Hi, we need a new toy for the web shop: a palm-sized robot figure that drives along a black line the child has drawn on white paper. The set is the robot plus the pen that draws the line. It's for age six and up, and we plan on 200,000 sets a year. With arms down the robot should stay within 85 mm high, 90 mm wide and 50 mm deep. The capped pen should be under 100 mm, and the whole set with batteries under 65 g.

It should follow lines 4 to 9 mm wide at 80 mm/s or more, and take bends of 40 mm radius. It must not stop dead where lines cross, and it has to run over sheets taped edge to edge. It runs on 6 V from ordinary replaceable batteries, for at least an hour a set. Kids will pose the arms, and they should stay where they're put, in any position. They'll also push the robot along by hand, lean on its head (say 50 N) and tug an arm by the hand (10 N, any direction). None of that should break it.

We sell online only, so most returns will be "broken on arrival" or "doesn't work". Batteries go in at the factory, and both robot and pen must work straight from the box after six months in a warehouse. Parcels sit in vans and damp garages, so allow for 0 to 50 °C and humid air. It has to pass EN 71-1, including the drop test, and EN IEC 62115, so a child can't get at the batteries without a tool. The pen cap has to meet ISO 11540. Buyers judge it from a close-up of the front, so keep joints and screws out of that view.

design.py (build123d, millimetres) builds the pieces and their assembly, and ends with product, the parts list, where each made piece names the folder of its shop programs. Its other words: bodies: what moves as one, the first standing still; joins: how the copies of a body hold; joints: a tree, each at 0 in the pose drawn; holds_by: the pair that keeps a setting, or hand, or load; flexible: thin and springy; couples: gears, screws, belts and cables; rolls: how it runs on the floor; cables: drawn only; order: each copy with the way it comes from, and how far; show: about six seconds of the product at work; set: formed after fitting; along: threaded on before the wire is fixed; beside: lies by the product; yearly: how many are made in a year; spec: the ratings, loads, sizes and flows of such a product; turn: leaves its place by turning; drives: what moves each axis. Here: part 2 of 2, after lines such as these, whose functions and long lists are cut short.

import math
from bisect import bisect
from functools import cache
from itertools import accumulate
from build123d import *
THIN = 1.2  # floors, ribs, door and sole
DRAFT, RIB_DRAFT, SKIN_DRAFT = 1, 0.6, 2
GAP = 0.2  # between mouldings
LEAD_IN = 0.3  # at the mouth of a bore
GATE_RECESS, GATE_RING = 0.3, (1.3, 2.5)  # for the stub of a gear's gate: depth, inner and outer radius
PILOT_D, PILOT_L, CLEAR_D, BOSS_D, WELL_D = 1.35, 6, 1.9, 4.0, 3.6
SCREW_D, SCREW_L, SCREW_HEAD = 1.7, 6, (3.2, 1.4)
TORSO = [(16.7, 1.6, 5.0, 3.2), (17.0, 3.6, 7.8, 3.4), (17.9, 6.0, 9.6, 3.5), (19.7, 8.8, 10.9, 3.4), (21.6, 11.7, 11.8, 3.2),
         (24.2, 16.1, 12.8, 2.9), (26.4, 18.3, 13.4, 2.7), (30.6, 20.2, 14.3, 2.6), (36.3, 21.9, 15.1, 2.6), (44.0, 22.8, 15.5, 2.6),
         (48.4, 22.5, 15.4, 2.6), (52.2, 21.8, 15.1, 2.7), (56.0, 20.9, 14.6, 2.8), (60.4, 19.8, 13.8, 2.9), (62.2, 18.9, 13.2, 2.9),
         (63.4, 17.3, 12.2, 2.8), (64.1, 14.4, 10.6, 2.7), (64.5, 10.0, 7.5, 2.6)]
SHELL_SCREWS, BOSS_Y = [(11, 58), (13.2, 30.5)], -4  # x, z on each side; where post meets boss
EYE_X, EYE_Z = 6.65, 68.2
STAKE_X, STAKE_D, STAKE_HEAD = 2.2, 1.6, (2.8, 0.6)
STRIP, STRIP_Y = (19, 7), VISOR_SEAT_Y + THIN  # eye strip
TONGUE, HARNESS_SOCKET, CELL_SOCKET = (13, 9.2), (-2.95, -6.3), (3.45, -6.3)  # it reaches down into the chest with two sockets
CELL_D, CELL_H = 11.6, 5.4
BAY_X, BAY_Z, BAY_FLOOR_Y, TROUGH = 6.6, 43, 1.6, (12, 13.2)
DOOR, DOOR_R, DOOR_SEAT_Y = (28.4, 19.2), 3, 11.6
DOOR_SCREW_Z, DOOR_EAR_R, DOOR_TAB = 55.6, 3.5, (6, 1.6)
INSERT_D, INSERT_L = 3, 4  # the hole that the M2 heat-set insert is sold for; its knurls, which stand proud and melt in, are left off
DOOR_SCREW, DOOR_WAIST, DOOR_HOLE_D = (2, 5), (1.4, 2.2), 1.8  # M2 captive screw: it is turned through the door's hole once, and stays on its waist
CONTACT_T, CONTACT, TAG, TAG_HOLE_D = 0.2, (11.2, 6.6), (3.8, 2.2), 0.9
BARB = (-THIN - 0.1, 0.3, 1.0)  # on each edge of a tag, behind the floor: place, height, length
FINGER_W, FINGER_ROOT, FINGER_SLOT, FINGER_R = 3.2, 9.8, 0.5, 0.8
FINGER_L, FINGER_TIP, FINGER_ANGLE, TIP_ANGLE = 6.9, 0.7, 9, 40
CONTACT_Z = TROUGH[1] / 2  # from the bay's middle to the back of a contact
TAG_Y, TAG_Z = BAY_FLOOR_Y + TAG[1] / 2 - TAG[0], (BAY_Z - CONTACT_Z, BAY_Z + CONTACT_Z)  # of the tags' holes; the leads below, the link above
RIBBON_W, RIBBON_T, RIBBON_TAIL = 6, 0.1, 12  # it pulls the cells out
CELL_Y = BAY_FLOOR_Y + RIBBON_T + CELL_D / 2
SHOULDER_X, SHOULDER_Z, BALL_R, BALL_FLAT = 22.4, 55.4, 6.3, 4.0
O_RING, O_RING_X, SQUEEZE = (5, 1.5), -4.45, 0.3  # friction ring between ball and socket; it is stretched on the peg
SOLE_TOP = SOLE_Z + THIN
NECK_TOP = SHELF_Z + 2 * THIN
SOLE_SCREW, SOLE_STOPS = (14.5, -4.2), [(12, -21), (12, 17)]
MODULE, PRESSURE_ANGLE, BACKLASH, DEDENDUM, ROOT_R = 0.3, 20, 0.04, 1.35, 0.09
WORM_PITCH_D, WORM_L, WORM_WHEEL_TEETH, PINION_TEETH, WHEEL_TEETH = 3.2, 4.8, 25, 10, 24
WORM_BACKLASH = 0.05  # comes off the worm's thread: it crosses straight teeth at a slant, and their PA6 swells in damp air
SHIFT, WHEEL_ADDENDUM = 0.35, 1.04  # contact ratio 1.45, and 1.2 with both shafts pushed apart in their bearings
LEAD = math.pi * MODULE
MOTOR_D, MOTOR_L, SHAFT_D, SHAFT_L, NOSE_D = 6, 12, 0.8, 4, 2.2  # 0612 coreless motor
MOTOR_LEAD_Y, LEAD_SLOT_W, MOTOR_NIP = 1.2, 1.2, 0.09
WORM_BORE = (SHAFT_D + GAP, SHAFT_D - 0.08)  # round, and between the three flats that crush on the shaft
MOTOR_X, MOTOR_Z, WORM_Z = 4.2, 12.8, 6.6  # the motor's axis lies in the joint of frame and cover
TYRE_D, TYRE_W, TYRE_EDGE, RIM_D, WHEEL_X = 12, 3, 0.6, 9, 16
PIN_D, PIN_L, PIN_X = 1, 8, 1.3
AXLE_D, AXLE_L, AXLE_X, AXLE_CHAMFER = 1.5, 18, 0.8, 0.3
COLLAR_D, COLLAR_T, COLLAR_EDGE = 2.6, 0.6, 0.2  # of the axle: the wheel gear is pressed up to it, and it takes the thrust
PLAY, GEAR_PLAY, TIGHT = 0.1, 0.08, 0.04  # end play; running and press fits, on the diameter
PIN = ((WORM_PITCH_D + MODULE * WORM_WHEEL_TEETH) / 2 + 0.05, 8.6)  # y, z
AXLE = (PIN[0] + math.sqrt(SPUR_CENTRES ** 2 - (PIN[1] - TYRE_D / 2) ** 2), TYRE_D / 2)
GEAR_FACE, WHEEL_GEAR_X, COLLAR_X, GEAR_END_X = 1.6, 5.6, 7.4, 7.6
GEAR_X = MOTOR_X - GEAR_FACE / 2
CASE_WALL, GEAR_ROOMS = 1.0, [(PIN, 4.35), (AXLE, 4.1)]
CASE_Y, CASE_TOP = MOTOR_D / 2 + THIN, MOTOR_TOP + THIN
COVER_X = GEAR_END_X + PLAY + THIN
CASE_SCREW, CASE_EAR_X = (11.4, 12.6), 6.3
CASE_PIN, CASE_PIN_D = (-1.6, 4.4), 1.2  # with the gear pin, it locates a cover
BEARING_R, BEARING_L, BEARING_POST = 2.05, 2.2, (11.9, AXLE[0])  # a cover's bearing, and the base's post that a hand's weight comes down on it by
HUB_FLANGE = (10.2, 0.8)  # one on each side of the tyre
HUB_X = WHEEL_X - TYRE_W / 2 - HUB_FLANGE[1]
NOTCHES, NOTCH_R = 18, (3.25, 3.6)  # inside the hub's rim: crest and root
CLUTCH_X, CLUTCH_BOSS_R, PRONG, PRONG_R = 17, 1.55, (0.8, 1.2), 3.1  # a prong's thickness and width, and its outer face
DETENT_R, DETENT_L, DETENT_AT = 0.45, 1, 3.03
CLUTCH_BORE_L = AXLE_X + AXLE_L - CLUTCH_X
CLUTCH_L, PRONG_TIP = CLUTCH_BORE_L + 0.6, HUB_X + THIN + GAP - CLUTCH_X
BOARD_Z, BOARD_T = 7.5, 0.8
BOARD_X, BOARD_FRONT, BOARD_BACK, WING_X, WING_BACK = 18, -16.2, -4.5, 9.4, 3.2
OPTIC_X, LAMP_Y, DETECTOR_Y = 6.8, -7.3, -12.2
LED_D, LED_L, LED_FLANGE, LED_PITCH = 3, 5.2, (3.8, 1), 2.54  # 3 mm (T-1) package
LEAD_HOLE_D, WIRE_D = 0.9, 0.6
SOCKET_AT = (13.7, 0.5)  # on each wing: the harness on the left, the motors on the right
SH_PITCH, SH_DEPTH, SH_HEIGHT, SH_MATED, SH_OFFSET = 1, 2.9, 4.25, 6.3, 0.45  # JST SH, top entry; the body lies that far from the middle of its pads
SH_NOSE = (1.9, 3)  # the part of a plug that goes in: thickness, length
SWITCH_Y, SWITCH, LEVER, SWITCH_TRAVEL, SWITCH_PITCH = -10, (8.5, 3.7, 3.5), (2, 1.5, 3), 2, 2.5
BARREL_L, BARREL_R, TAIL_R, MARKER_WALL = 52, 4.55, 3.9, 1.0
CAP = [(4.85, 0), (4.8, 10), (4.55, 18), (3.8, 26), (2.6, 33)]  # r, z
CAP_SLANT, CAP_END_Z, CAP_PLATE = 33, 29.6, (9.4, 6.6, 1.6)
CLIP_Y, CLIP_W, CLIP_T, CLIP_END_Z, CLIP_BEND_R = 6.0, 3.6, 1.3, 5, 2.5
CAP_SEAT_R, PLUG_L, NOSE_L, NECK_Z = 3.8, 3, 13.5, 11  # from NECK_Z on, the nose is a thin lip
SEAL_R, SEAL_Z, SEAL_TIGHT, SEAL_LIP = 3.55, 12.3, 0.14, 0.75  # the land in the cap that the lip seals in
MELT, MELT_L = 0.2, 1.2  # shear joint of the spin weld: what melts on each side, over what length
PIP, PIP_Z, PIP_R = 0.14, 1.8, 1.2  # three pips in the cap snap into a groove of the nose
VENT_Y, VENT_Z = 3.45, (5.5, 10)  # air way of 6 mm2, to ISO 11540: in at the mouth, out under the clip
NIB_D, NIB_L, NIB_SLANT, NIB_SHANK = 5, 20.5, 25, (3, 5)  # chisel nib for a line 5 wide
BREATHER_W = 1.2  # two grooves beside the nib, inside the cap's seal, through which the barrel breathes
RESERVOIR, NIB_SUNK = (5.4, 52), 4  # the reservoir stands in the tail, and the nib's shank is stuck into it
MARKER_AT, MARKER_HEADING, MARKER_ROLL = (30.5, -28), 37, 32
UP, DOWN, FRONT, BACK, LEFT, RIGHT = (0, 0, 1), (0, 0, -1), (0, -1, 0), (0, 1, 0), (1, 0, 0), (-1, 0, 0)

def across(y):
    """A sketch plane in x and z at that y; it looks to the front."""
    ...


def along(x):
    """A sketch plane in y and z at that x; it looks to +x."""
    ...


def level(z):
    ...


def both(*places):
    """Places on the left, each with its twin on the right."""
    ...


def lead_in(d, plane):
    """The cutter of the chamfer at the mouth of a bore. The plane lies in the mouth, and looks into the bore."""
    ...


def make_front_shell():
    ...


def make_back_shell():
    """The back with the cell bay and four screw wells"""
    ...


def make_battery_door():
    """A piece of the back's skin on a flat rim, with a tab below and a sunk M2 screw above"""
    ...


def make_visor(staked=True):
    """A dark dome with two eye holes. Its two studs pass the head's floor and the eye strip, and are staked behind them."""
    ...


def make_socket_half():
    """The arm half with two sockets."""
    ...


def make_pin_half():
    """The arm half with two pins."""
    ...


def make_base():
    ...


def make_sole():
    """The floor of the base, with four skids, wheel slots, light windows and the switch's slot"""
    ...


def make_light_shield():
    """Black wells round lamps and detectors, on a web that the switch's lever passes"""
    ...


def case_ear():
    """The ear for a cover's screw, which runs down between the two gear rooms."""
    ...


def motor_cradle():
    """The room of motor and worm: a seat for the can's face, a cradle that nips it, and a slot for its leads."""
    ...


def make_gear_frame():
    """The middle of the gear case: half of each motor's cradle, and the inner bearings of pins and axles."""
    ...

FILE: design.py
@cache
def make_left_gear_cover():
    """The outer half of a cradle, the lid of the gear rooms and the long outer bearing of the axle."""
    thrust = COLLAR_X + COLLAR_T + PLAY
    with BuildPart() as cover:
        with BuildSketch(Plane.XZ.shift_origin((MOTOR_X, 0, 0))):
            Polygon((0, SOLE_TOP + 0.05), (CASE_Y - 0.05, SOLE_TOP + 0.2), (CASE_Y - 0.05, CASE_TOP - 0.1), (0, CASE_TOP + 0.05), align=None)
        revolve(axis=Axis((MOTOR_X, 0, 0), (0, 0, 1)))
        split(bisect_by=along(MOTOR_X))
        for at, radius, end in [*((at, r + CASE_WALL - 0.05, COVER_X) for at, r in GEAR_ROOMS),
                                (PIN, PIN_D / 2 + CASE_WALL, PIN_X + PIN_L + GAP + CASE_WALL), (AXLE, BEARING_R, HUB_X - GAP)]:
            with BuildSketch(along(MOTOR_X)):
                with Locations(at):
                    Circle(radius)
            extrude(amount=end - MOTOR_X, taper=RIB_DRAFT)
        with BuildSketch(along(MOTOR_X)):
            add(case_ear())
        extrude(amount=CASE_EAR_X - MOTOR_X)
        for at, radius in GEAR_ROOMS:
            with BuildSketch(along(MOTOR_X)):
                with Locations(at):
                    Circle(radius)
            extrude(amount=GEAR_END_X + PLAY - MOTOR_X, taper=RIB_DRAFT, mode=Mode.SUBTRACT)
        add(motor_cradle(), mode=Mode.SUBTRACT)
        for at, bore, end in ((PIN, PIN_D + TIGHT, PIN_X + PIN_L + GAP), (AXLE, AXLE_D + GEAR_PLAY, HUB_X), (CASE_SCREW, CLEAR_D, CASE_EAR_X),
                              (AXLE, COLLAR_D + 2 * GAP, thrust)):
            with BuildSketch(along(MOTOR_X)):
                with Locations(at):
                    Circle(bore / 2)
            extrude(amount=end - MOTOR_X, mode=Mode.SUBTRACT)
        add(lead_in(PIN_D + TIGHT, Plane((GEAR_END_X + PLAY, *PIN), z_dir=LEFT)), mode=Mode.SUBTRACT)
        with BuildSketch(along(thrust)):  # the axle bears only at the outer end; this funnel leads it there, and holds grease
            with Locations(AXLE):
                Circle(AXLE_D / 2 + LEAD_IN)
        with BuildSketch(along(HUB_X - GAP - BEARING_L)):
            with Locations(AXLE):
                Circle((AXLE_D + GEAR_PLAY) / 2)
        loft(mode=Mode.SUBTRACT)
        with BuildSketch(along(MOTOR_X)):
            with Locations(CASE_PIN):
                Circle(CASE_PIN_D / 2)
        extrude(amount=-2)
        chamfer(cover.edges().group_by(Axis.X)[0], 0.3)
    return cover.part


def make_right_gear_cover():
    with BuildPart() as cover:
        add(make_left_gear_cover())
        mirror(about=Plane.YZ, mode=Mode.REPLACE)
    return cover.part


def gear_outline(teeth, shift=0.0, addendum=1.0, backlash=BACKLASH):
    """Involute teeth with rounded roots; the first points along +x."""
    angle, pitch = math.radians(PRESSURE_ANGLE), MODULE * teeth / 2
    base, tip, root = pitch * math.cos(angle), pitch + MODULE * (addendum + shift), pitch - MODULE * (DEDENDUM - shift)
    start, thick = max(base, root), LEAD / 2 + 2 * MODULE * shift * math.tan(angle) - backlash

    def half(r):
        rolled = math.acos(min(base / r, 1))
        return thick / (2 * pitch) + math.tan(angle) - angle - math.tan(rolled) + rolled

    def at(r, a):
        return r * math.cos(a), r * math.sin(a)

    radii, step = (start, (start + tip) / 2, tip), 2 * math.pi / teeth
    with BuildSketch() as outline:
        with BuildLine():
            for middle in (k * step for k in range(teeth)):
                for way in (-1, 1):
                    ThreePointArc([at(r, middle + way * half(r)) for r in radii])
                    if root < start:
                        Line(at(root, middle + way * half(start)), at(start, middle + way * half(start)))
                ThreePointArc([at(tip, middle + way * half(tip)) for way in (-1, 0, 1)])
                ThreePointArc([at(root, middle + a) for a in (half(start), step / 2, step - half(start))])
        make_face()
        fillet([v for v in outline.vertices() if math.hypot(v.X, v.Y) < root + ROOT_R / 2], ROOT_R)
    return outline.sketch


def worm_bore():
    """It is blind: the worm is pressed on until the shaft's tip stands on its floor."""
    with BuildPart() as bore:
        with BuildSketch(level(WORM_L)):
            Circle(WORM_BORE[0] / 2)
            RegularPolygon(WORM_BORE[1] / 2, 3, major_radius=False, mode=Mode.INTERSECT)
        extrude(amount=MOTOR_Z - SHAFT_L - WORM_Z - WORM_L)
        add(lead_in(SHAFT_D, Plane((0, 0, WORM_L), z_dir=DOWN)))
    return bore.part


def make_worm():
    """One start, right-handed; pressed on the motor's shaft."""
    tip, root, flank = WORM_PITCH_D / 2 + MODULE, WORM_PITCH_D / 2 - 1.25 * MODULE, math.tan(math.radians(PRESSURE_ANGLE))
    with BuildPart() as groove:
        with BuildSketch(Plane.XZ):
            Polygon(*[(r, way * (LEAD / 4 + WORM_BACKLASH / 2 + (r - WORM_PITCH_D / 2) * flank))
                      for r, way in ((root, -1), (tip + 0.1, -1), (tip + 0.1, 1), (root, 1))], align=None)
        sweep(path=Helix(LEAD, LEAD, WORM_PITCH_D / 2, mode=Mode.PRIVATE), is_frenet=True)
    with BuildPart() as worm:
        Cylinder(tip, WORM_L, rotation=(0, 0, 90), align=(Align.CENTER, Align.CENTER, Align.MIN))
        chamfer(worm.edges().filter_by(GeomType.CIRCLE), 0.4)
        for turn in range(-1, math.ceil(WORM_L / LEAD) + 1):
            add(groove.part.moved(Pos(0, 0, turn * LEAD)), mode=Mode.SUBTRACT)
        add(worm_bore(), mode=Mode.SUBTRACT)
    return worm.part


def gate_recess():
    """The shallow ring in a gear's flat face, in which the stub of its gate stays below that face."""
    with BuildPart() as recess:
        with BuildSketch():
            Circle(GATE_RING[1])
            Circle(GATE_RING[0], mode=Mode.SUBTRACT)
        extrude(amount=GATE_RECESS, taper=10)
    return recess.part


def make_compound_gear():
    """The worm's wheel and the pinion in one; it runs free on its pin."""
    with BuildPart() as gear:
        with BuildSketch():
            add(gear_outline(WORM_WHEEL_TEETH))
        extrude(amount=GEAR_FACE)
        with BuildSketch(level(GEAR_FACE)):
            add(gear_outline(PINION_TEETH, SHIFT, backlash=0))
        extrude(amount=GEAR_END_X - GEAR_X - GEAR_FACE)
        Hole((PIN_D + GEAR_PLAY) / 2)
        add([gate_recess(), lead_in(PIN_D + GEAR_PLAY, Plane.XY)], mode=Mode.SUBTRACT)
    return gear.part


def make_wheel_gear():
    """It is pressed on the axle's inner knurl, up to the collar."""
    face, bore = COLLAR_X - WHEEL_GEAR_X, AXLE_D - 2 * TIGHT
    with BuildPart() as gear:
        with BuildSketch():
            add(gear_outline(WHEEL_TEETH, -SHIFT, WHEEL_ADDENDUM))
        extrude(amount=face)
        Hole(bore / 2)
        add([gate_recess(), lead_in(bore, Plane((0, 0, face), z_dir=DOWN))], mode=Mode.SUBTRACT)
    return gear.part


KNURLS = [(WHEEL_GEAR_X - AXLE_X, COLLAR_X - AXLE_X - LEAD_IN), (CLUTCH_X - AXLE_X + 0.1, AXLE_L - AXLE_CHAMFER)]  # under the gear and under the clutch


def make_axle():
    with BuildPart() as axle:
        Cylinder(AXLE_D / 2, AXLE_L, align=(Align.CENTER, Align.CENTER, Align.MIN))
        chamfer(axle.edges().filter_by(GeomType.CIRCLE), AXLE_CHAMFER)
        with Locations((0, 0, COLLAR_X - AXLE_X)):
            Cylinder(COLLAR_D / 2, COLLAR_T, align=(Align.CENTER, Align.CENTER, Align.MIN))
        fillet(axle.edges().filter_by(GeomType.CIRCLE).group_by(SortBy.RADIUS)[-1], COLLAR_EDGE)
    return axle.part


def make_wheel_hub():
    """It sits loose on the axle, between cover and clutch, and is driven by the notches inside its rim. The tyre lies between two flanges."""
    width, bore = 2 * HUB_FLANGE[1] + TYRE_W, AXLE_D + GEAR_PLAY
    with BuildPart() as hub:
        with Locations((0, 0, 0), (0, 0, width - HUB_FLANGE[1])):
            Cylinder(HUB_FLANGE[0] / 2, HUB_FLANGE[1], align=(Align.CENTER, Align.CENTER, Align.MIN))
        Cylinder(RIM_D / 2, width, align=(Align.CENTER, Align.CENTER, Align.MIN))
        chamfer(hub.edges().group_by(Axis.Z)[-1], LEAD_IN)
        with BuildSketch(level(width)):
            Polygon(*[Vector(NOTCH_R[1 - k % 2], 0).rotate(Axis.Z, k * 180 / NOTCHES) for k in range(2 * NOTCHES)], align=None)
        extrude(amount=THIN - width, mode=Mode.SUBTRACT)
        add(lead_in(2 * NOTCH_R[0] + GAP, Plane((0, 0, width), z_dir=DOWN)), mode=Mode.SUBTRACT)
        with BuildSketch(level(THIN)):
            Circle(CLUTCH_BOSS_R + 0.1)
        extrude(amount=CLUTCH_X - PLAY - HUB_X - THIN, taper=DRAFT)
        Hole(bore / 2)
        add(lead_in(bore, Plane.XY), mode=Mode.SUBTRACT)
    return hub.part


def make_wheel_clutch():
    """A cap that is pressed home on the axle's outer knurl. Its two prongs reach into the hub, and spring out of the notches if the wheel is forced."""
    bore = AXLE_D - 2 * TIGHT
    with BuildPart() as clutch:
        with BuildSketch(Plane.XZ) as yoke:
            with Locations((0, CLUTCH_L)):
                Rectangle(2 * PRONG_R, CLUTCH_L - PRONG_TIP, align=(Align.CENTER, Align.MAX))
            with Locations((0, CLUTCH_L - PRONG[0])):
                Rectangle(2 * (PRONG_R - PRONG[0]), CLUTCH_L - PRONG_TIP, align=(Align.CENTER, Align.MAX), mode=Mode.SUBTRACT)
            fillet(yoke.vertices().group_by(Axis.Y)[1], 0.3)
            fillet(yoke.vertices().group_by(Axis.Y)[-1], 0.3 + PRONG[0])
        extrude(amount=PRONG[1] / 2, both=True)
        with Locations(both((DETENT_AT, 0, PRONG_TIP))):
            Cylinder(DETENT_R, DETENT_L, align=(Align.CENTER, Align.CENTER, Align.MIN))
        Cylinder(CLUTCH_BOSS_R, CLUTCH_L, align=(Align.CENTER, Align.CENTER, Align.MIN))
        Cylinder(bore / 2, CLUTCH_BORE_L, align=(Align.CENTER, Align.CENTER, Align.MIN), mode=Mode.SUBTRACT)
        add(lead_in(bore, Plane.XY), mode=Mode.SUBTRACT)
    return clutch.part


def make_tyre():
    with BuildPart() as tyre:
        Cylinder(TYRE_D / 2, TYRE_W)
        fillet(tyre.edges().filter_by(GeomType.CIRCLE), TYRE_EDGE)
        Hole((RIM_D - 0.3) / 2)  # stretched over the rim
    return tyre.part


# ---------------------------------------------------------------- boards and contacts

def make_main_board():
    with BuildPart() as board:
        with BuildSketch() as outline:
            left = [(BOARD_X, BOARD_FRONT), (BOARD_X, WING_BACK), (WING_X, WING_BACK), (WING_X, BOARD_BACK)]
            Polygon(*left, *[(-x, y) for x, y in left[::-1]], align=None)
            fillet(outline.vertices(), 1)
            with Locations(both(SOLE_SCREW)):
                Circle(CLEAR_D / 2, mode=Mode.SUBTRACT)
            with Locations(both((OPTIC_X, LAMP_Y), (OPTIC_X, DETECTOR_Y))), GridLocations(0, LED_PITCH, 1, 2):
                Circle(LEAD_HOLE_D / 2, mode=Mode.SUBTRACT)
            with Locations((0, SWITCH_Y)), GridLocations(0, SWITCH_PITCH, 1, 3):
                Circle(LEAD_HOLE_D / 2, mode=Mode.SUBTRACT)
        extrude(amount=BOARD_T)
    return board.part


def make_eye_strip():
    with BuildPart() as board:
        with BuildSketch() as outline:
            Rectangle(*STRIP)
            Rectangle(*TONGUE, align=(Align.CENTER, Align.MAX))
            fillet(outline.vertices(), 1)
            with Locations(both((STAKE_X, 0))):
                Circle(STAKE_D / 2 + 0.05, mode=Mode.SUBTRACT)
            with Locations(both((EYE_X, 0))), GridLocations(0, LED_PITCH, 1, 2):
                Circle(LEAD_HOLE_D / 2, mode=Mode.SUBTRACT)
        extrude(amount=BOARD_T)
    return board.part


def finger_flat():
    """How long the contact's finger is before it is bent."""
    return FINGER_L + FINGER_TIP + math.radians(FINGER_ANGLE + TIP_ANGLE) * (FINGER_R + CONTACT_T / 2)


def make_contact():
    """A plate with a sprung finger, drawn as it sits, and a barbed solder tag that is pressed through the bay's floor."""
    with BuildPart() as contact:
        with BuildSketch():
            RectangleRounded(*CONTACT, 0.4, align=(Align.MIN, Align.CENTER))
            RectangleRounded(2 * TAG[0], TAG[1], 0.8)
            x, barb = BARB[0], TAG[1] / 2 + BARB[1]
            Polygon((x, -barb), (x, barb), (x - BARB[2], TAG[1] / 2), (x - BARB[2], -TAG[1] / 2), align=None)
            with Locations((FINGER_ROOT + FINGER_SLOT, 0)):
                Rectangle(finger_flat() + 2 * FINGER_SLOT, FINGER_W + 2 * FINGER_SLOT, align=(Align.MAX, Align.CENTER), mode=Mode.SUBTRACT)
            with Locations((FINGER_ROOT, 0)):
                Rectangle(1, FINGER_W, align=(Align.MIN, Align.CENTER))
            with Locations((TAG[1] / 2 - TAG[0], 0)):
                Circle(TAG_HOLE_D / 2, mode=Mode.SUBTRACT)
        extrude(amount=CONTACT_T)
        with BuildLine(Plane.XZ):
            root = JernArc((FINGER_ROOT, CONTACT_T / 2), (-1, 0), FINGER_R + CONTACT_T / 2, -FINGER_ANGLE)
            ramp = Line(root @ 1, root @ 1 + (root % 1) * FINGER_L)
            nose = JernArc(ramp @ 1, ramp % 1, FINGER_R + CONTACT_T / 2, TIP_ANGLE)
            Line(nose @ 1, nose @ 1 + (nose % 1) * FINGER_TIP)
        with BuildSketch(along(FINGER_ROOT)):
            Rectangle(FINGER_W, CONTACT_T, align=(Align.CENTER, Align.MIN))
        sweep()
    return contact.part


# ---------------------------------------------------------------- marker

def barrel_body(wall=0.0):
    with BuildPart() as body:
        with BuildSketch(Plane.XZ):
            with BuildLine():
                side = Polyline((0, 0), (BARREL_R - wall, 0), (BARREL_R - wall, -PLUG_L), (TAIL_R - wall, 1.5 * TAIL_R - BARREL_L))
                tail = Spline(side @ 1, (0, wall - BARREL_L), tangents=[side % 1, (-1, 0)], tangent_scalars=[1.5, 0.9])
                Line(tail @ 1, (0, 0))
            make_face()
        revolve(axis=Axis.Z)
    return body.part


def make_marker_barrel():
    with BuildPart() as barrel:
        add(barrel_body())
        add(barrel_body(MARKER_WALL), mode=Mode.SUBTRACT)
    return barrel.part


def nose_bore():
    """The room of the reservoir, the ledge that the nib's shoulder stands on, the neck that grips the nib, the inside of the lip, and the air grooves."""
    bore, shank, nib, lip = RESERVOIR[0] / 2 + 0.1, NIB_SHANK[0] / 2 + GAP, (NIB_D - GAP) / 2, SEAL_R + SEAL_TIGHT / 2 - SEAL_LIP
    with BuildPart() as room:
        with BuildSketch(Plane.XZ):
            Polygon((0, -PLUG_L), (bore + 0.1, -PLUG_L), (bore, NIB_SUNK), (shank, NIB_SUNK), (shank, NIB_SHANK[1]), (nib, NIB_SHANK[1]),
                    (nib + 0.06, NECK_Z - LEAD_IN), (nib + LEAD_IN, NECK_Z), (lip - 0.05, NECK_Z), (lip, NOSE_L), (0, NOSE_L), align=None)
        revolve(axis=Axis.Z)
        for z, radius, end, draft in ((NIB_SUNK, bore, NIB_SHANK[1], 0), (NECK_Z, lip - 0.05, NIB_SHANK[1], RIB_DRAFT)):  # through the ledge, and along the neck
            with BuildSketch(level(z)):
                Circle(radius)
                Rectangle(2 * BARREL_R, BREATHER_W, mode=Mode.INTERSECT)
            extrude(amount=end - z, taper=draft)
    return room.part


def make_marker_nose():
    """Holds the nib and carries the cap; its plug is spin-welded in the barrel"""
    plug, seat, seal = BARREL_R - MARKER_WALL, CAP_SEAT_R - PLAY / 2, SEAL_R + SEAL_TIGHT / 2
    with BuildPart() as nose:
        with BuildSketch(Plane.XZ) as profile:
            Polygon((0, -PLUG_L), (plug - LEAD_IN, -PLUG_L), (plug, LEAD_IN - PLUG_L), (plug, -MELT_L - MELT), (plug + MELT, -MELT_L), (plug + MELT, 0),
                    (seat, 0), (seat, PLUG_L), (seal, NECK_Z), (seal, NOSE_L - LEAD_IN), (seal - 0.15, NOSE_L), (0, NOSE_L), align=None)
            with Locations((seat - PIP + PIP_R, PIP_Z)):
                Circle(PIP_R + 0.02, mode=Mode.SUBTRACT)
            fillet([v for v in profile.vertices() if abs(v.Y - PIP_Z) < 0.8], 1)
        revolve(axis=Axis.Z)
        add(nose_bore(), mode=Mode.SUBTRACT)
    return nose.part


CAP_END = Plane((0, 0, CAP_END_Z)).rotated((CAP_SLANT, 0, 0))  # the middle of the slanted plate


def cap_bore():
    with BuildPart() as bore:
        with BuildSketch(Plane.XZ):
            Polygon((0, 0), (CAP_SEAT_R + 0.15, 0), (CAP_SEAT_R, 0.4), (CAP_SEAT_R, PLUG_L), (SEAL_R + 0.17, NECK_Z), (SEAL_R, SEAL_Z), (SEAL_R, NOSE_L + 0.5),
                    *[(r - MARKER_WALL - 0.1, z) for r, z in CAP[2:]], (0, CAP[-1][1]), align=None)
        revolve(axis=Axis.Z)
        split(bisect_by=CAP_END.offset(-CAP_PLATE[2] / 2 - 0.1), keep=Keep.BOTTOM)
        with Locations((0, 0, PIP_Z)), PolarLocations(CAP_SEAT_R - PLAY / 2 - PIP + PIP_R, 3, 90):
            Sphere(PIP_R, mode=Mode.SUBTRACT)
    return bore.part


def make_marker_cap():
    """A tapered cap with a slanted end plate, which bends round into the clip."""
    corner = (-CLIP_Y, CAP_END_Z - CLIP_Y * math.tan(math.radians(CAP_SLANT)))
    with BuildPart() as cap:
        with BuildSketch(Plane.XZ):
            with BuildLine():
                side = Spline(CAP)
                Polyline(side @ 1, (0, CAP[-1][1]), (0, 0), side @ 0)
            make_face()
        revolve(axis=Axis.Z)
        fillet(cap.edges().group_by(Axis.Z)[0], 0.4)
        split(bisect_by=CAP_END, keep=Keep.BOTTOM)
        with BuildSketch(Plane.YZ):  # the vent under the clip; it lies outside the seal
            with Locations((-VENT_Y, VENT_Z[0])):
                RectangleRounded(CLIP_Y, VENT_Z[1] - VENT_Z[0], 0.2, align=(Align.MAX, Align.MIN))
        extrude(amount=-CLIP_Y, mode=Mode.SUBTRACT)
        with BuildPart() as plate:
            with BuildSketch(CAP_END.offset(-CAP_PLATE[2] / 2)):
                with Locations((0, -0.7)):
                    SlotOverall(*CAP_PLATE[:2], rotation=90)
            extrude(amount=CAP_PLATE[2])
            fillet(plate.edges().filter_by(CAP_END), 0.7)
        with BuildPart() as clip:
            with BuildLine(Plane.YZ):
                FilletPolyline((-CLIP_Y, CLIP_END_Z), corner, (0, CAP_END_Z), radius=CLIP_BEND_R)
            with BuildSketch(level(CLIP_END_Z)):
                with Locations((0, -CLIP_Y)):
                    SlotOverall(CLIP_W, CLIP_T)
            sweep()
            fillet(clip.edges().group_by(Axis.Z)[0], 0.5)
        with Locations((0, 0.4 - CLIP_Y, CLIP_END_Z + 1.6)):  # the pip that grips a pocket
            Sphere(0.6)
        add(cap_bore(), mode=Mode.SUBTRACT)
    return cap.part


# ---------------------------------------------------------------- bought parts

def make_nib():
    """Its end is ground to one slanted face, which lies flat on the paper as the marker is held."""
    with BuildPart() as nib:
        Cylinder(NIB_SHANK[0] / 2, NIB_SHANK[1], align=(Align.CENTER, Align.CENTER, Align.MIN))
        chamfer(nib.edges().group_by(Axis.Z)[0], 0.6)
        with Locations((0, 0, NIB_SHANK[1])):
            Cylinder(NIB_D / 2, NIB_L, align=(Align.CENTER, Align.CENTER, Align.MIN))
        split(bisect_by=Plane((0, 0, NIB_L)).rotated((NIB_SLANT, 0, 0)), keep=Keep.BOTTOM)
    return nib.part


def make_reservoir():
    with BuildPart() as reservoir:
        Cylinder(RESERVOIR[0] / 2, RESERVOIR[1], align=(Align.CENTER, Align.CENTER, Align.MAX))
        Hole(NIB_SHANK[0] / 2, NIB_SUNK)
    return reservoir.part

def make_motor_can():
    """The front face lies on z = 0, and the shaft points to +z."""
    with BuildPart() as can:
        Cylinder(MOTOR_D / 2, MOTOR_L, align=(Align.CENTER, Align.CENTER, Align.MAX))
        fillet(can.edges().group_by(Axis.Z)[-1], 0.4)
        Cylinder(NOSE_D / 2, 0.5, align=(Align.CENTER, Align.CENTER, Align.MIN))
        with Locations((0, 0, -MOTOR_L)):
            Cylinder(MOTOR_D / 2 - 0.5, 0.8, mode=Mode.SUBTRACT)  # the rear cap lies inside the rim
        with Locations((0, 0, 0.5)):
            Hole(SHAFT_D / 2 + 0.03, MOTOR_L - 2.4)
    return can.part


def make_motor_shaft():
    with BuildPart() as shaft:
        with Locations((0, 0, SHAFT_L)):
            Cylinder(SHAFT_D / 2, SHAFT_L + MOTOR_L - 3, align=(Align.CENTER, Align.CENTER, Align.MAX))
        chamfer(shaft.edges().group_by(Axis.Z)[-1], 0.1)
    return shaft.part


def make_gear_pin():
    with BuildPart() as pin:
        Cylinder(PIN_D / 2, PIN_L, align=(Align.CENTER, Align.CENTER, Align.MIN))
        chamfer(pin.edges().filter_by(GeomType.CIRCLE), 0.1)
    return pin.part


def make_friction_ring():
    with BuildPart() as ring:
        Torus(sum(O_RING) / 2, O_RING[1] / 2)
    return ring.part


def make_optic():
    """A lamp or phototransistor in a 3 mm package; the flange stands on z = 0, and the leads are clipped."""
    with BuildPart() as optic:
        Cylinder(LED_D / 2, LED_L, align=(Align.CENTER, Align.CENTER, Align.MIN))
        fillet(optic.edges().group_by(Axis.Z)[-1], LED_D / 2 - 0.1)
        Cylinder(LED_FLANGE[0] / 2, LED_FLANGE[1], align=(Align.CENTER, Align.CENTER, Align.MIN))
        with GridLocations(LED_PITCH, 0, 2, 1):
            Box(0.5, 0.5, BOARD_T + 0.8, align=(Align.CENTER, Align.CENTER, Align.MAX))
    return optic.part


def make_switch_body():
    length, width, height = SWITCH
    with BuildPart() as body:
        Box(length - 0.4, width - 0.4, height, align=(Align.CENTER, Align.CENTER, Align.MIN))
        with Locations((0, 0, height)):
            Box(length, width, height - 0.8, align=(Align.CENTER, Align.CENTER, Align.MAX))  # steel frame
            Box(LEVER[0] + SWITCH_TRAVEL, LEVER[1] + 0.2, 2, mode=Mode.SUBTRACT)
        with GridLocations(SWITCH_PITCH, 0, 3, 1):
            Box(0.6, 0.4, BOARD_T + 0.8, align=(Align.CENTER, Align.CENTER, Align.MAX))
    return body.part


def make_switch_lever():
    with BuildPart() as lever:  # at the -x end of its travel: on
        with Locations((-SWITCH_TRAVEL / 2, 0, SWITCH[2] - 0.95)):
            Box(LEVER[0], LEVER[1], LEVER[2] + 0.95, align=(Align.CENTER, Align.CENTER, Align.MIN))
    return lever.part


def make_cell():
    """The plus can stands on z = 0; the minus button is on top."""
    with BuildPart() as cell:
        Cylinder(CELL_D / 2, CELL_H - 0.4, align=(Align.CENTER, Align.CENTER, Align.MIN))
        chamfer(cell.edges().filter_by(GeomType.CIRCLE), 0.3)
        Cylinder(CELL_D / 2 - 1.3, CELL_H, align=(Align.CENTER, Align.CENTER, Align.MIN))
    return cell.part


def make_pan_screw(d, length, head, point):
    with BuildPart() as screw:
        Cylinder(head[0] / 2, head[1], align=(Align.CENTER, Align.CENTER, Align.MIN))
        fillet(screw.edges().group_by(Axis.Z)[-1], head[1] / 2)
        with Locations((0, 0, head[1])):  # cross recess
            for turn in (0, 90):
                Box(0.55 * head[0], 0.4, head[1], rotation=(0, 0, turn), mode=Mode.SUBTRACT)
        Cylinder(d / 2, length, align=(Align.CENTER, Align.CENTER, Align.MAX))
        chamfer(screw.edges().group_by(Axis.Z)[0], point)
    return screw.part


def make_tapping_screw():
    return make_pan_screw(SCREW_D, SCREW_L, SCREW_HEAD, 0.6)


def make_door_screw():
    with BuildPart() as screw:
        add(make_pan_screw(*DOOR_SCREW, (4, 1.6), 0.24))
        with BuildSketch():
            Circle(DOOR_SCREW[0] / 2)
            Circle(DOOR_WAIST[0] / 2, mode=Mode.SUBTRACT)
        extrude(amount=-DOOR_WAIST[1], mode=Mode.SUBTRACT)
    return screw.part


def make_door_insert():
    with BuildPart() as insert:
        Cylinder(INSERT_D / 2, INSERT_L, align=(Align.CENTER, Align.CENTER, Align.MAX))
        Hole(DOOR_SCREW[0] / 2)
    return insert.part


def plug_nose(ways, tight=0.0):
    """What a JST SH plug and its socket meet in; the two ribs on one side key it, and it holds by friction."""
    with BuildSketch() as nose:
        with Locations((0, SH_OFFSET)):
            Rectangle(ways * SH_PITCH + 0.6 + tight, SH_NOSE[0] + tight)
        with Locations((0, SH_OFFSET + SH_NOSE[0] / 2)):
            Rectangle(ways * SH_PITCH + 1.2, 0.6, align=(Align.CENTER, Align.MAX))
    return nose.sketch


def make_socket(ways):
    """A JST SH socket for top entry. It stands on z = 0, about the middle of its pads."""
    with BuildPart() as socket:
        with Locations((0, SH_OFFSET, 0)):
            Box((ways + 2) * SH_PITCH, SH_DEPTH, SH_HEIGHT, align=(Align.CENTER, Align.CENTER, Align.MIN))
        with GridLocations(SH_PITCH, 0, ways, 1):  # solder tails
            Box(0.2, SH_DEPTH / 2 + 0.25, 0.2, align=(Align.CENTER, Align.MAX, Align.MIN))
        with BuildSketch(level(SH_HEIGHT)):
            add(plug_nose(ways))
        extrude(amount=-SH_NOSE[1], mode=Mode.SUBTRACT)
    return socket.part


def make_plug(ways):
    """A JST SH plug, about the same origin as its socket."""
    with BuildPart() as plug:
        with Locations((0, SH_OFFSET, SH_HEIGHT)):
            Box((ways + 2) * SH_PITCH, SH_DEPTH - 0.1, SH_MATED - SH_HEIGHT, align=(Align.CENTER, Align.CENTER, Align.MIN))
        with BuildSketch(level(SH_HEIGHT)):
            add(plug_nose(ways, TIGHT))
        extrude(amount=-SH_NOSE[1])
    return plug.part


def make_ribbon():
    """It is glued to the wall of the right trough, runs under both pairs of cells, and its tail lies on top of them."""
    r, wall, top = (CELL_D + RIBBON_T) / 2, BAY_X + (TROUGH[0] - RIBBON_T) / 2, DOOR_SEAT_Y
    with BuildPart() as ribbon:
        with BuildLine():
            Line((-wall, top - 0.4), (-wall, CELL_Y + wall - BAY_X - r))
            RadiusArc((-wall, CELL_Y + wall - BAY_X - r), (-BAY_X, CELL_Y - r), BAY_X - wall)
            RadiusArc((-BAY_X, CELL_Y - r), (r - BAY_X, CELL_Y), -r)
            Line((r - BAY_X, CELL_Y), (r - BAY_X, top))
            ThreePointArc((r - BAY_X, top), (0, top + BAY_X - r), (BAY_X - r, top))
            Line((BAY_X - r, top), (BAY_X - r, CELL_Y))
            CenterArc((BAY_X, CELL_Y), r, 180, 270)
            Line((BAY_X, CELL_Y + r), (BAY_X - RIBBON_TAIL, CELL_Y + r))
        with BuildSketch(across(top - 0.4)):
            with Locations((-wall, 0)):
                Rectangle(RIBBON_T, RIBBON_W)
        sweep()
    return ribbon.part


# ---------------------------------------------------------------- places

def facing(at, z_dir, x_dir=(0, 1, 0), turn=0):
    """The place of a piece whose z points that way, turned about it."""
    return Plane(at, x_dir=x_dir, z_dir=z_dir).location * Rot(0, 0, turn)


def on_shaft(x, at, turn=0):
    """The places, left and right, of a piece whose z points outward along a shaft of the gear case."""
    return [facing((way * x, *at), (way, 0, 0), turn=way * turn) for way in (1, -1)]


MESH = math.degrees(math.atan2(AXLE[1] - PIN[1], AXLE[0] - PIN[0]))  # a tooth of the pinion points at the axle
TOOTH_Z = PIN[1] - (MESH + 180) % (360 / WORM_WHEEL_TEETH) / 360 * WORM_WHEEL_TEETH * LEAD  # the tooth that lies in the worm
WORM_TURN = -360 * (TOOTH_Z - WORM_Z) / LEAD % 360
SHOULDERS = [Location((SHOULDER_X, 0, SHOULDER_Z)), Location((-SHOULDER_X, 0, SHOULDER_Z), (0, 0, 180))]
EYE_STRIP = facing((0, STRIP_Y, EYE_Z), BACK, RIGHT)
HARNESS_FOOT, MOTOR_PLUG = (Location((x, y, BOARD_Z + BOARD_T)) for x, y in both(SOCKET_AT))
HARNESS_HEAD, CELL_PLUG = (EYE_STRIP * Location((*at, BOARD_T), (0, 0, 180)) for at in (HARNESS_SOCKET, CELL_SOCKET))
MARKER_TILT = math.degrees(math.atan2(CAP[0][0] - TAIL_R, BARREL_L - 1.5 * TAIL_R))  # it lies on cap, clip and tail
MARKER = Location((*MARKER_AT, CAP[0][0]), (0, 0, MARKER_HEADING)) * Rot(0, MARKER_TILT - 90, 0) * Rot(0, 0, -MARKER_ROLL)

if __name__ == "__main__":
    socket_half, pin_half, contact, cell, screw, optic = make_socket_half(), make_pin_half(), make_contact(), make_cell(), make_tapping_screw(), make_optic()
    can, shaft, worm, compound_gear, gear_pin = make_motor_can(), make_motor_shaft(), make_worm(), make_compound_gear(), make_gear_pin()
    wheel_gear, axle, hub, tyre, friction_ring = make_wheel_gear(), make_axle(), make_wheel_hub(), make_tyre(), make_friction_ring()
    clutch, harness_socket, harness_plug = make_wheel_clutch(), make_socket(3), make_plug(3)
    assembly = Compound(children=[
        Location() * make_front_shell(),  # Front shell-1
        Location() * make_back_shell(),  # Back shell-1
        Location() * make_visor(),  # Visor-1
        EYE_STRIP * make_eye_strip(),  # Eye strip-1
        *[facing(at, FRONT, UP) * optic for at in both((EYE_X, STRIP_Y, EYE_Z))],  # Eye LED
        Location() * make_battery_door(),  # Battery door-1
        facing((0, DOOR_SEAT_Y + THIN, DOOR_SCREW_Z), BACK, LEFT) * make_door_screw(),  # Door screw-1
        facing((0, DOOR_SEAT_Y, DOOR_SCREW_Z), BACK, LEFT) * make_door_insert(),  # Door insert-1
        Location((0, 0, BAY_Z)) * make_ribbon(),  # Pull ribbon-1
        *[facing((x, BAY_FLOOR_Y, BAY_Z - way * CONTACT_Z), (0, 0, way)) * contact for way in (1, -1) for x in (BAY_X, -BAY_X)],  # Battery contact
        *[facing((way * BAY_X, CELL_Y, BAY_Z - way * z), (0, 0, way)) * cell for way in (1, -1) for z in (CELL_H, 0)],  # Cell
        *[place * socket_half for place in SHOULDERS],  # Arm socket half
        *[place * pin_half for place in SHOULDERS],  # Arm pin half
        *[place * friction_ring for place in on_shaft(SHOULDER_X + O_RING_X, (0, SHOULDER_Z))],  # Friction ring
        Location() * make_base(),  # Base-1
        Location() * make_sole(),  # Sole plate-1
        Location() * make_light_shield(),  # Light shield-1
        Location((0, 0, BOARD_Z)) * make_main_board(),  # Main board-1
        *[facing(at, DOWN) * optic for at in both((OPTIC_X, LAMP_Y, BOARD_Z))],  # Floor LED
        *[facing(at, DOWN) * optic for at in both((OPTIC_X, DETECTOR_Y, BOARD_Z))],  # Line sensor
        facing((0, SWITCH_Y, BOARD_Z), DOWN) * make_switch_body(),  # Power switch-1
        facing((0, SWITCH_Y, BOARD_Z), DOWN) * make_switch_lever(),  # Power switch lever-1
        *[place * harness_socket for place in (HARNESS_FOOT, HARNESS_HEAD)],  # Harness socket
        *[place * harness_plug for place in (HARNESS_FOOT, HARNESS_HEAD)],  # Harness plug
        MOTOR_PLUG * make_socket(4),  # Motor socket-1
        MOTOR_PLUG * make_plug(4),  # Motor plug-1
        CELL_PLUG * make_socket(2),  # Battery socket-1
        CELL_PLUG * make_plug(2),  # Battery plug-1
        Location() * make_gear_frame(),  # Gear frame-1
        Location() * make_left_gear_cover(),  # Left gear cover-1
        Location() * make_right_gear_cover(),  # Right gear cover-1
        *[facing(at, DOWN) * can for at in both((MOTOR_X, 0, MOTOR_Z))],  # Motor can
        *[facing(at, DOWN) * shaft for at in both((MOTOR_X, 0, MOTOR_Z))],  # Motor shaft
        *[facing(at, UP, turn=WORM_TURN) * worm for at in both((MOTOR_X, 0, WORM_Z))],  # Worm
        *[place * gear_pin for place in on_shaft(PIN_X, PIN)],  # Gear pin
        *[place * compound_gear for place in on_shaft(GEAR_X, PIN, MESH)],  # Compound gear
        *[place * wheel_gear for place in on_shaft(WHEEL_GEAR_X, AXLE, MESH + 180 / WHEEL_TEETH)],  # Wheel gear
        *[place * axle for place in on_shaft(AXLE_X, AXLE)],  # Axle
        *[place * hub for place in on_shaft(HUB_X, AXLE)],  # Wheel hub
        *[place * clutch for place in on_shaft(CLUTCH_X, AXLE)],  # Wheel clutch
        *[place * tyre for place in on_shaft(WHEEL_X, AXLE)],  # Tyre
        *[place * screw for place in on_shaft(CASE_EAR_X, CASE_SCREW)],  # Tapping screw
        *[facing((x, y, BOARD_Z - THIN), DOWN) * screw for x, y in both(SOLE_SCREW)],  # Tapping screw
        *[facing((x, BOSS_Y + THIN, z), BACK, LEFT) * screw for x, z in both(*SHELL_SCREWS)],  # Tapping screw
        MARKER * make_marker_barrel(),  # Marker barrel-1
        MARKER * make_marker_nose(),  # Marker nose-1
        MARKER * make_marker_cap(),  # Marker cap-1
        MARKER * Pos(0, 0, NIB_SUNK) * make_reservoir(),  # Marker reservoir-1
        MARKER * make_nib(),  # Marker nib-1
    ])


# ---------------------------------------------------------------- wiring

LANE_X, LANE_PITCH = 9.3, 0.9  # where the wires pass the waist, beside the gear case
LOOP_Y, LOOP_Z, LOOP_R = -11.6, (41, 50), 2  # the fold of slack behind the chest


def wire(colour, *points):
    return {"d": WIRE_D, "finish": f"{colour} plastic", "through": [["body", list(at), list(way)] for at, way in points]}


def pole(place, ways, number):
    """Where a wire leaves a plug."""
    return tuple((place * Pos((number - (ways + 1) / 2) * SH_PITCH, SH_OFFSET, SH_MATED)).position)


def motor_lead(colour, side, y, lane, number):
    """Out of the motor's cap, over to the right end of the waist, and down to the motors' plug."""
    x, z, rise = side * MOTOR_X, NECK_TOP - 0.5, 3.3 + 0.7 * side
    return wire(colour, ((x, y, MOTOR_Z + MOTOR_L - 0.4), UP), ((x, y, z), UP), (((x - LANE_X) / 2, lane, z + rise), RIGHT),
                ((-LANE_X, lane, z), DOWN), ((-LANE_X, lane, TORSO[0][0] + 2.6), DOWN), (pole(MOTOR_PLUG, 4, number), DOWN))


def up_to_strip(end):
    """A fold of slack behind the chest, then back over the cell bay and up into a plug on the eye strip."""
    (x, y, z), (low, high), r = end, LOOP_Z, LOOP_R
    way = [(LOOP_Y, low, UP), (LOOP_Y, high, UP), (LOOP_Y + r, high + r, BACK), (LOOP_Y + 2 * r, high, DOWN), (LOOP_Y + 2 * r, low, DOWN),
           (LOOP_Y + 3 * r, low - r, BACK), (LOOP_Y + 4 * r, low, UP), (LOOP_Y + 4 * r, high + 1, UP), (LOOP_Y + 5 * r, high + 1 + r, BACK),
           (y, high + 1 + r, BACK), (y + r, high + 1 + 2 * r, UP), (y + r, z - r, UP), (y, z, FRONT)]
    return [((x, depth, height), heading) for depth, height, heading in way]


TAG_TIP = BAY_FLOOR_Y - TAG[0]
WIRES = [
    *[motor_lead(colour, side, way * MOTOR_LEAD_Y, way * lane * LANE_PITCH, number) for side, lane, numbers in ((1, 0.5, (3, 4)), (-1, 1.5, (2, 1)))
      for colour, way, number in zip(("white", "black"), (1, -1), numbers)],
    # The harness has 40 mm to spare, so that the chassis can be drawn out of the base and unplugged.
    *[wire(colour, (pole(HARNESS_FOOT, 3, number), UP), *[((LANE_X, (number - 2) * LANE_PITCH, z), UP) for z in (TORSO[0][0] + 2.6, NECK_TOP + 1)],
           *up_to_strip(pole(HARNESS_HEAD, 3, number))) for number, colour in enumerate(("yellow", "red", "black"), 1)],
    # The cells' link and leads are soldered to the tags on the bench; the leads are long enough for the back to lie beside the front.
    wire("blue", ((-BAY_X, TAG_Y, TAG_Z[1] + WIRE_D / 2), LEFT), ((BAY_X, TAG_Y, TAG_Z[1] + WIRE_D / 2), LEFT)),
    wire("red", ((BAY_X, TAG_TIP, TAG_Z[0]), FRONT), ((BAY_X - 3, TAG_TIP - 3, TAG_Z[0]), RIGHT), ((0, TAG_TIP - 3, TAG_Z[0]), RIGHT), *up_to_strip(pole(CELL_PLUG, 2, 1))),
    wire("black", ((-BAY_X, TAG_TIP, TAG_Z[0]), FRONT), *up_to_strip(pole(CELL_PLUG, 2, 2))),
]

PURPLE, CHARCOAL, BLACK, WHITE = "#9370c8 plastic", "#333336 plastic", "black plastic", "white plastic"
# A stock can with a 60 ohm winding, which button cells can feed. The right-hand worms drive forward as it turns counter-clockwise, seen from the shaft's end.
MOTOR = "coreless motor 6 x 12, shaft 0.8, 3 V, 9000 rpm, 0.05 A at stall, CCW type (white lead plus, black minus)"
SLIDE_SWITCH = "slide switch SS12D00-G3, SPDT, 0.5 A, with short pins"
SIDES = [("left", 1, 1), ("right", 2, -1)]  # name, number of its copies, way along x
MARKER_AXIS = list((MARKER * Pos(0, 0, 1)).position - MARKER.position)


def put(copies, way=None, travel=12):
    copies = [copies] if isinstance(copies, str) else copies
    return {"put": copies, "from": list(way), "travel": travel} if way else {"put": copies}


def numbered(name, *numbers):
    return [f"{name}-{n}" for n in numbers]


product = {
    "name": "Line-following toy robot",
    "yearly": 200000,
    "pieces": {
        "Front shell": {"folder": "front_shell", "material": "ABS", "finish": PURPLE},
        "Back shell": {"folder": "back_shell", "material": "ABS", "finish": PURPLE},
        "Battery door": {"folder": "battery_door", "material": "ABS", "finish": PURPLE},
        "Visor": {"folder": "visor", "material": "PC", "finish": "#08090c plastic", "set": True},
        "Arm socket half": {"folder": "arm_socket_half", "material": "ABS", "finish": CHARCOAL},
        "Arm pin half": {"folder": "arm_pin_half", "material": "ABS", "finish": CHARCOAL},
        "Base": {"folder": "base", "material": "ABS", "finish": PURPLE},
        "Sole plate": {"folder": "sole_plate", "material": "ABS", "finish": PURPLE},
        "Light shield": {"folder": "light_shield", "material": "ABS", "finish": BLACK},
        "Gear frame": {"folder": "gear_frame", "material": "acetal (POM)", "finish": BLACK},
        "Left gear cover": {"folder": "left_gear_cover", "material": "acetal (POM)", "finish": BLACK},
        "Right gear cover": {"folder": "right_gear_cover", "material": "acetal (POM)", "finish": BLACK},
        "Worm": {"folder": "worm", "material": "acetal (POM)", "finish": WHITE},
        "Compound gear": {"folder": "compound_gear", "material": "PA6", "finish": "#efe6c8 plastic"},
        "Wheel gear": {"folder": "wheel_gear", "material": "acetal (POM)", "finish": WHITE},
        "Axle": {"folder": "axle", "material": "cold-heading steel 34Cr4, hardened", "finish": "nickel"},  # tempered to yield at 640 MPa or more
        "Wheel hub": {"folder": "wheel_hub", "material": "PA6", "finish": "#efe6c8 plastic"},
        "Wheel clutch": {"folder": "wheel_clutch", "material": "acetal (POM)", "finish": WHITE},
        "Tyre": {"folder": "tyre", "material": "silicone", "finish": "black rubber"},
        "Battery contact": {"folder": "battery_contact", "material": "spring steel", "finish": "nickel", "flexible": True},
        "Main board": {"folder": "main_board", "material": "FR4", "finish": "green"},
        "Eye strip": {"folder": "eye_strip", "material": "FR4", "finish": "green"},
        "Marker barrel": {"folder": "marker_barrel", "material": "PP", "finish": "#e4e9ee plastic"},
        "Marker nose": {"folder": "marker_nose", "material": "PP", "finish": "#e4e9ee plastic"},
        "Marker cap": {"folder": "marker_cap", "material": "PP", "finish": "#0c1214 plastic"},
        "Marker reservoir": {"bought": "marker ink reservoir 5.4 x 52, bonded polyester fibre, black ink", "material": "felt", "finish": "dark grey felt", "grams": 1},
        "Marker nib": {"bought": "marker chisel nib 5 x 22, shank 3, bonded fibre", "material": "felt", "finish": "black felt", "grams": 0.2},
        "Motor can": {"bought": MOTOR, "material": "steel, nickel plated", "finish": "nickel", "grams": 1.33},
        "Motor shaft": {"bought": MOTOR, "material": "stainless steel", "finish": "steel", "grams": 0.07},
        "Gear pin": {"bought": "ISO2338 1x8"},
        "Friction ring": {"bought": "ORING 5x1.5"},
        "Power switch": {"bought": SLIDE_SWITCH, "material": "zinc steel", "finish": "zinc steel", "grams": 0.24},
        "Power switch lever": {"bought": SLIDE_SWITCH, "material": "pom", "finish": BLACK, "grams": 0.04},
        "Eye LED": {"bought": "light-emitting diode 3 mm, blue-green, 3 mA", "material": "epoxy", "finish": "#4fe0dc plastic", "grams": 0.1},
        "Floor LED": {"bought": "light-emitting diode 3 mm, blue, diffused, 4 mA", "material": "epoxy", "finish": "#8fdcff plastic", "grams": 0.1},
        "Line sensor": {"bought": "phototransistor 3 mm TEPT4400 for visible light, clear, the two from one gain group", "material": "epoxy", "finish": "clear", "grams": 0.1},
        "Cell": {"bought": "alkaline button cell AG13 (LR44), 1.5 V, 0.13 Ah", "material": "steel, nickel plated", "finish": "nickel", "grams": 2},
        "Tapping screw": {"bought": "TAPPING 1.7x6"},
        "Pull ribbon": {"bought": "polyester ribbon 6 mm, cut to 75", "material": "fabric", "finish": "red fabric", "grams": 0.04},
        **{f"{name} {kind}": {"bought": part.format(ways), "material": "PA6", "finish": WHITE, "grams": round(grams * (ways + 2), 2)}
           for name, ways in (("Battery", 2), ("Harness", 3), ("Motor", 4)) for kind, part, grams in (
            ("socket", "connector socket JST SH BM0{}B-SRSS-TB, 1 A", 0.02), ("plug", "connector plug JST SH SHR-0{}V-S-B, keyed, crimped on its leads", 0.01))},
        "Door screw": {"bought": "captive pan head screw M2 x 5, waisted, cross recess", "material": "steel, nickel plated", "finish": "nickel", "grams": 0.22,
                       "threads": [{"male": True, "d": DOOR_SCREW[0], "pitch": 0.4, "from": [0, 0, -DOOR_WAIST[1]], "to": [0, 0, -DOOR_SCREW[1]]}]},
        "Door insert": {"bought": "INSERT M2x4"},
    },
    "bodies": {
        "body": ["Base-1"],
        "switch": ["Power switch lever-1"],
        **{f"{side} {name}": [f"{piece}-{n}" for piece in pieces] for side, n, _ in SIDES for name, pieces in (
            ("arm", ["Arm socket half", "Arm pin half"]), ("wheel", ["Axle", "Wheel gear", "Wheel clutch", "Wheel hub", "Tyre"]),
            ("gear", ["Compound gear"]), ("rotor", ["Motor shaft", "Worm"]))},
    },
    "joins": [
        ["Visor-1", "Eye strip-1", "stake"],
        ["Door insert-1", "Back shell-1", "press"],  # set hot, so that the plastic flows into its knurls
        ["Pull ribbon-1", "Back shell-1", "glue"],
        *[join for name, n, board in (("Harness", 1, "Main board-1"), ("Motor", 1, "Main board-1"), ("Harness", 2, "Eye strip-1"), ("Battery", 1, "Eye strip-1"))
          for join in ([f"{name} socket-{n}", board, "solder"], [f"{name} plug-{n}", f"{name} socket-{n}", "press"])],
        ["Gear frame-1", "Sole plate-1", "press"],  # a push fit that only locates; the frame is trapped between sole and base
        ["Power switch-1", "Main board-1", "solder"],
        *[[copy, "Back shell-1", "press"] for copy in numbered("Battery contact", 1, 2, 3, 4)],  # barbed behind the bay's floor
        # The arm halves are solvent-cemented, and the tyres are stretched on
        *[join for side, n, _ in SIDES for join in (
            [f"Arm pin half-{n}", f"Arm socket half-{n}", "glue"], [f"Eye LED-{n}", "Eye strip-1", "solder"],
            [f"Floor LED-{n}", "Main board-1", "solder"], [f"Line sensor-{n}", "Main board-1", "solder"],
            [f"Worm-{n}", f"Motor shaft-{n}", "press"],
            [f"Wheel gear-{n}", f"Axle-{n}", "press"], [f"Wheel clutch-{n}", f"Axle-{n}", "press"], [f"Tyre-{n}", f"Wheel hub-{n}", "press"])],
        # The marker's nose is spin-welded in the barrel; its cap clicks on and pulls off by hand
        *[[f"Marker {piece}-1", "Marker nose-1", how] for piece, how in (("barrel", "weld"), ("cap", "snap"), ("nib", "press"))],
    ],
    "joints": [
        {"name": "power switch", "type": "slide", "on": "body", "moves": "switch", "at": [0, SWITCH_Y, BOARD_Z - SWITCH[2]], "axis": BACK, "range": [0, SWITCH_TRAVEL]},
        *[joint for side, n, way in SIDES for joint in (
            {"name": f"{side} shoulder", "type": "hinge", "on": "body", "moves": f"{side} arm", "at": [way * (SHOULDER_X - BALL_FLAT - 1), 0, SHOULDER_Z], "axis": LEFT,
             "holds_by": [f"Friction ring-{n}", f"Arm socket half-{n}"]},
            {"name": f"{side} wheel", "type": "hinge", "on": "body", "moves": f"{side} wheel", "at": [way * COVER_X, *AXLE], "axis": LEFT},
            {"name": f"{side} gear", "type": "hinge", "on": "body", "moves": f"{side} gear", "at": [way * MOTOR_X, *PIN], "axis": LEFT},
            {"name": f"{side} rotor", "type": "hinge", "on": "body", "moves": f"{side} rotor", "at": [way * MOTOR_X, 0, MOTOR_Z], "axis": UP})],
    ],
    "couples": [couple for side, n, _ in SIDES for couple in (
        {"follows": f"{side} gear", "drive": f"{side} wheel", "ratio": -WHEEL_TEETH / PINION_TEETH, "between": [f"Compound gear-{n}", f"Wheel gear-{n}"]},
        {"follows": f"{side} rotor", "drive": f"{side} gear", "ratio": WORM_WHEEL_TEETH, "between": [f"Worm-{n}", f"Compound gear-{n}"]})],
    # 9000 rpm and 0.02 mN m at the motor, 0.11 mN m stalled; 60 : 1 at 30% gives 150 rpm, or 94 mm/s. The gears are greased.
    "drives": [{"joint": f"{side} wheel", "by": [f"Motor can-{n}", f"Motor shaft-{n}"], "rated": 0.00036, "peak": 0.002, "speed": 900} for side, n, _ in SIDES],
    "rolls": {"along": FRONT, "wheels": [[f"{side} wheel", f"Tyre-{n}"] for side, n, _ in SIDES]},
    "beside": [f"Marker {piece}-1" for piece in ("barrel", "nose", "cap", "reservoir", "nib")],
    # Cell rail: four AG13 cells in one string, 6 V (5.3 V under load), about 47 mA running and 0.11 A with both motors stalled. The left pair
    # lies plus down, the right pair plus up, and a blue link joins their upper tags. The cells' own resistance limits a short to 0.5 A.
    # Red and black go from the lower tags to the battery plug on the eye strip, and on in the harness to the main board. There a MOSFET blocks
    # cells put in backwards, and the slide switch, the only stop, breaks the plus. This rail feeds the floor LEDs, and the eyes by the harness's yellow.
    # Motor rail: 3 V, 36 mA running and 0.1 A stalled, from a regulator on the main board; it also feeds the comparator and the line sensors.
    # Each motor: white to that rail, black to its MOSFET, by the motor plug. It runs unless its line sensor is much darker than the other one.
    # Floor LEDs and line sensors are soldered in the main board. Wires are AWG 32, and they and the plugs bear 0.5 A or more.
    "cables": WIRES,
    "order": [
        *[group for side, n, way in SIDES for group in (
            {"group": f"{side} motor", "steps": [put([f"Motor can-{n}", f"Motor shaft-{n}"]), put(f"Worm-{n}", DOWN)]},
            {"group": f"{side} axle", "steps": [put(f"Axle-{n}"), put(f"Wheel gear-{n}", (-way, 0, 0))]},
            {"group": f"{side} wheel", "steps": [put(f"Wheel hub-{n}"), put(f"Tyre-{n}", (way, 0, 0))]},
            {"group": f"{side} arm", "steps": [put(f"Arm socket half-{n}"), put(f"Arm pin half-{n}", (0, way, 0)), put(f"Friction ring-{n}", (-way, 0, 0))]})],
        {"group": "drive", "steps": [put("Gear frame-1"), *[put(copy, (way, 0, 0), 20) for side, n, way in SIDES for copy in (
            f"Gear pin-{n}", f"Compound gear-{n}", f"@{side} axle", f"@{side} motor", f"{side.title()} gear cover-1", f"Tapping screw-{n}", f"@{side} wheel",
            f"Wheel clutch-{n}")]]},
        {"group": "board", "steps": [put("Main board-1"), put(["Harness socket-1", "Motor socket-1"], UP),
                                     put(numbered("Floor LED", 1, 2) + numbered("Line sensor", 1, 2), DOWN), put(["Power switch-1", "Power switch lever-1"], DOWN)]},
        # The lamps are balanced with the open chassis on white paper. The harness's upper plug goes up through the empty waist ahead of the gear case.
        {"group": "chassis", "steps": [put("Sole plate-1"), put("@drive", UP), put("Light shield-1", UP), put("@board", UP, 30),
                                       put(["Harness plug-1", "Motor plug-1"], UP)]},
        {"group": "legs", "steps": [put("Base-1"), put("@chassis", DOWN, 30), put(numbered("Tapping screw", 3, 4), DOWN, 15)]},
        {"group": "eyes", "steps": [put("Eye strip-1"), put(["Harness socket-2", "Battery socket-1"], BACK), put(numbered("Eye LED", 1, 2), FRONT)]},
        {"group": "back", "steps": [put("Back shell-1"), put(numbered("Battery contact", 1, 2, 3, 4), BACK, 20), put("Door insert-1", BACK)]},
        {"group": "marker", "steps": [put("Marker barrel-1"), put("Marker reservoir-1", MARKER_AXIS, 60), put("Marker nose-1", MARKER_AXIS, 15),
                                      put("Marker nib-1", MARKER_AXIS), put("Marker cap-1", MARKER_AXIS, 25)]},
        put("Front shell-1"),
        put("@eyes", BACK),
        put("Visor-1", FRONT),
        put("@legs", BACK, 30),
        put("@left arm", BACK),
        put("@right arm", BACK),
        put(["Harness plug-2", "Battery plug-1"], BACK),
        put("@back", BACK, 25),
        put(numbered("Tapping screw", 5, 6, 7, 8), BACK, 25),
        put("Pull ribbon-1", BACK, 16),
        *[put(cell, BACK, 16) for cell in numbered("Cell", 1, 2, 3, 4)],  # the robot is packed switched off, which keeps them fresh
        {"put": ["Battery door-1"], "turn": {"at": [0, DOOR_SEAT_Y + 3, BAY_Z - DOOR[1] / 2], "axis": LEFT, "angle": -25}, "path": [[0, 1.2, 2.6], [0, 10, 0]]},
        put("Door screw-1", BACK),  # it is turned into the door beforehand, and comes and goes with it
        put("@marker", UP),
    ],
    # The arms have no motors: a hand poses them.
    "show": [
        {"move": {"left shoulder": -60, "right shoulder": 30}, "seconds": 1},
        {"light": True, "seconds": 0.5},
        {"move": {"roll": 190}, "seconds": 2, "steady": True},
        {"move": {"left shoulder": -180, "right shoulder": -180}, "seconds": 1.5},
        {"move": {"left shoulder": 0, "right shoulder": 0}, "seconds": 1},
    ],
    "spec": {"size": [None, None, 76], "grams": 54, "volts": 6},
}
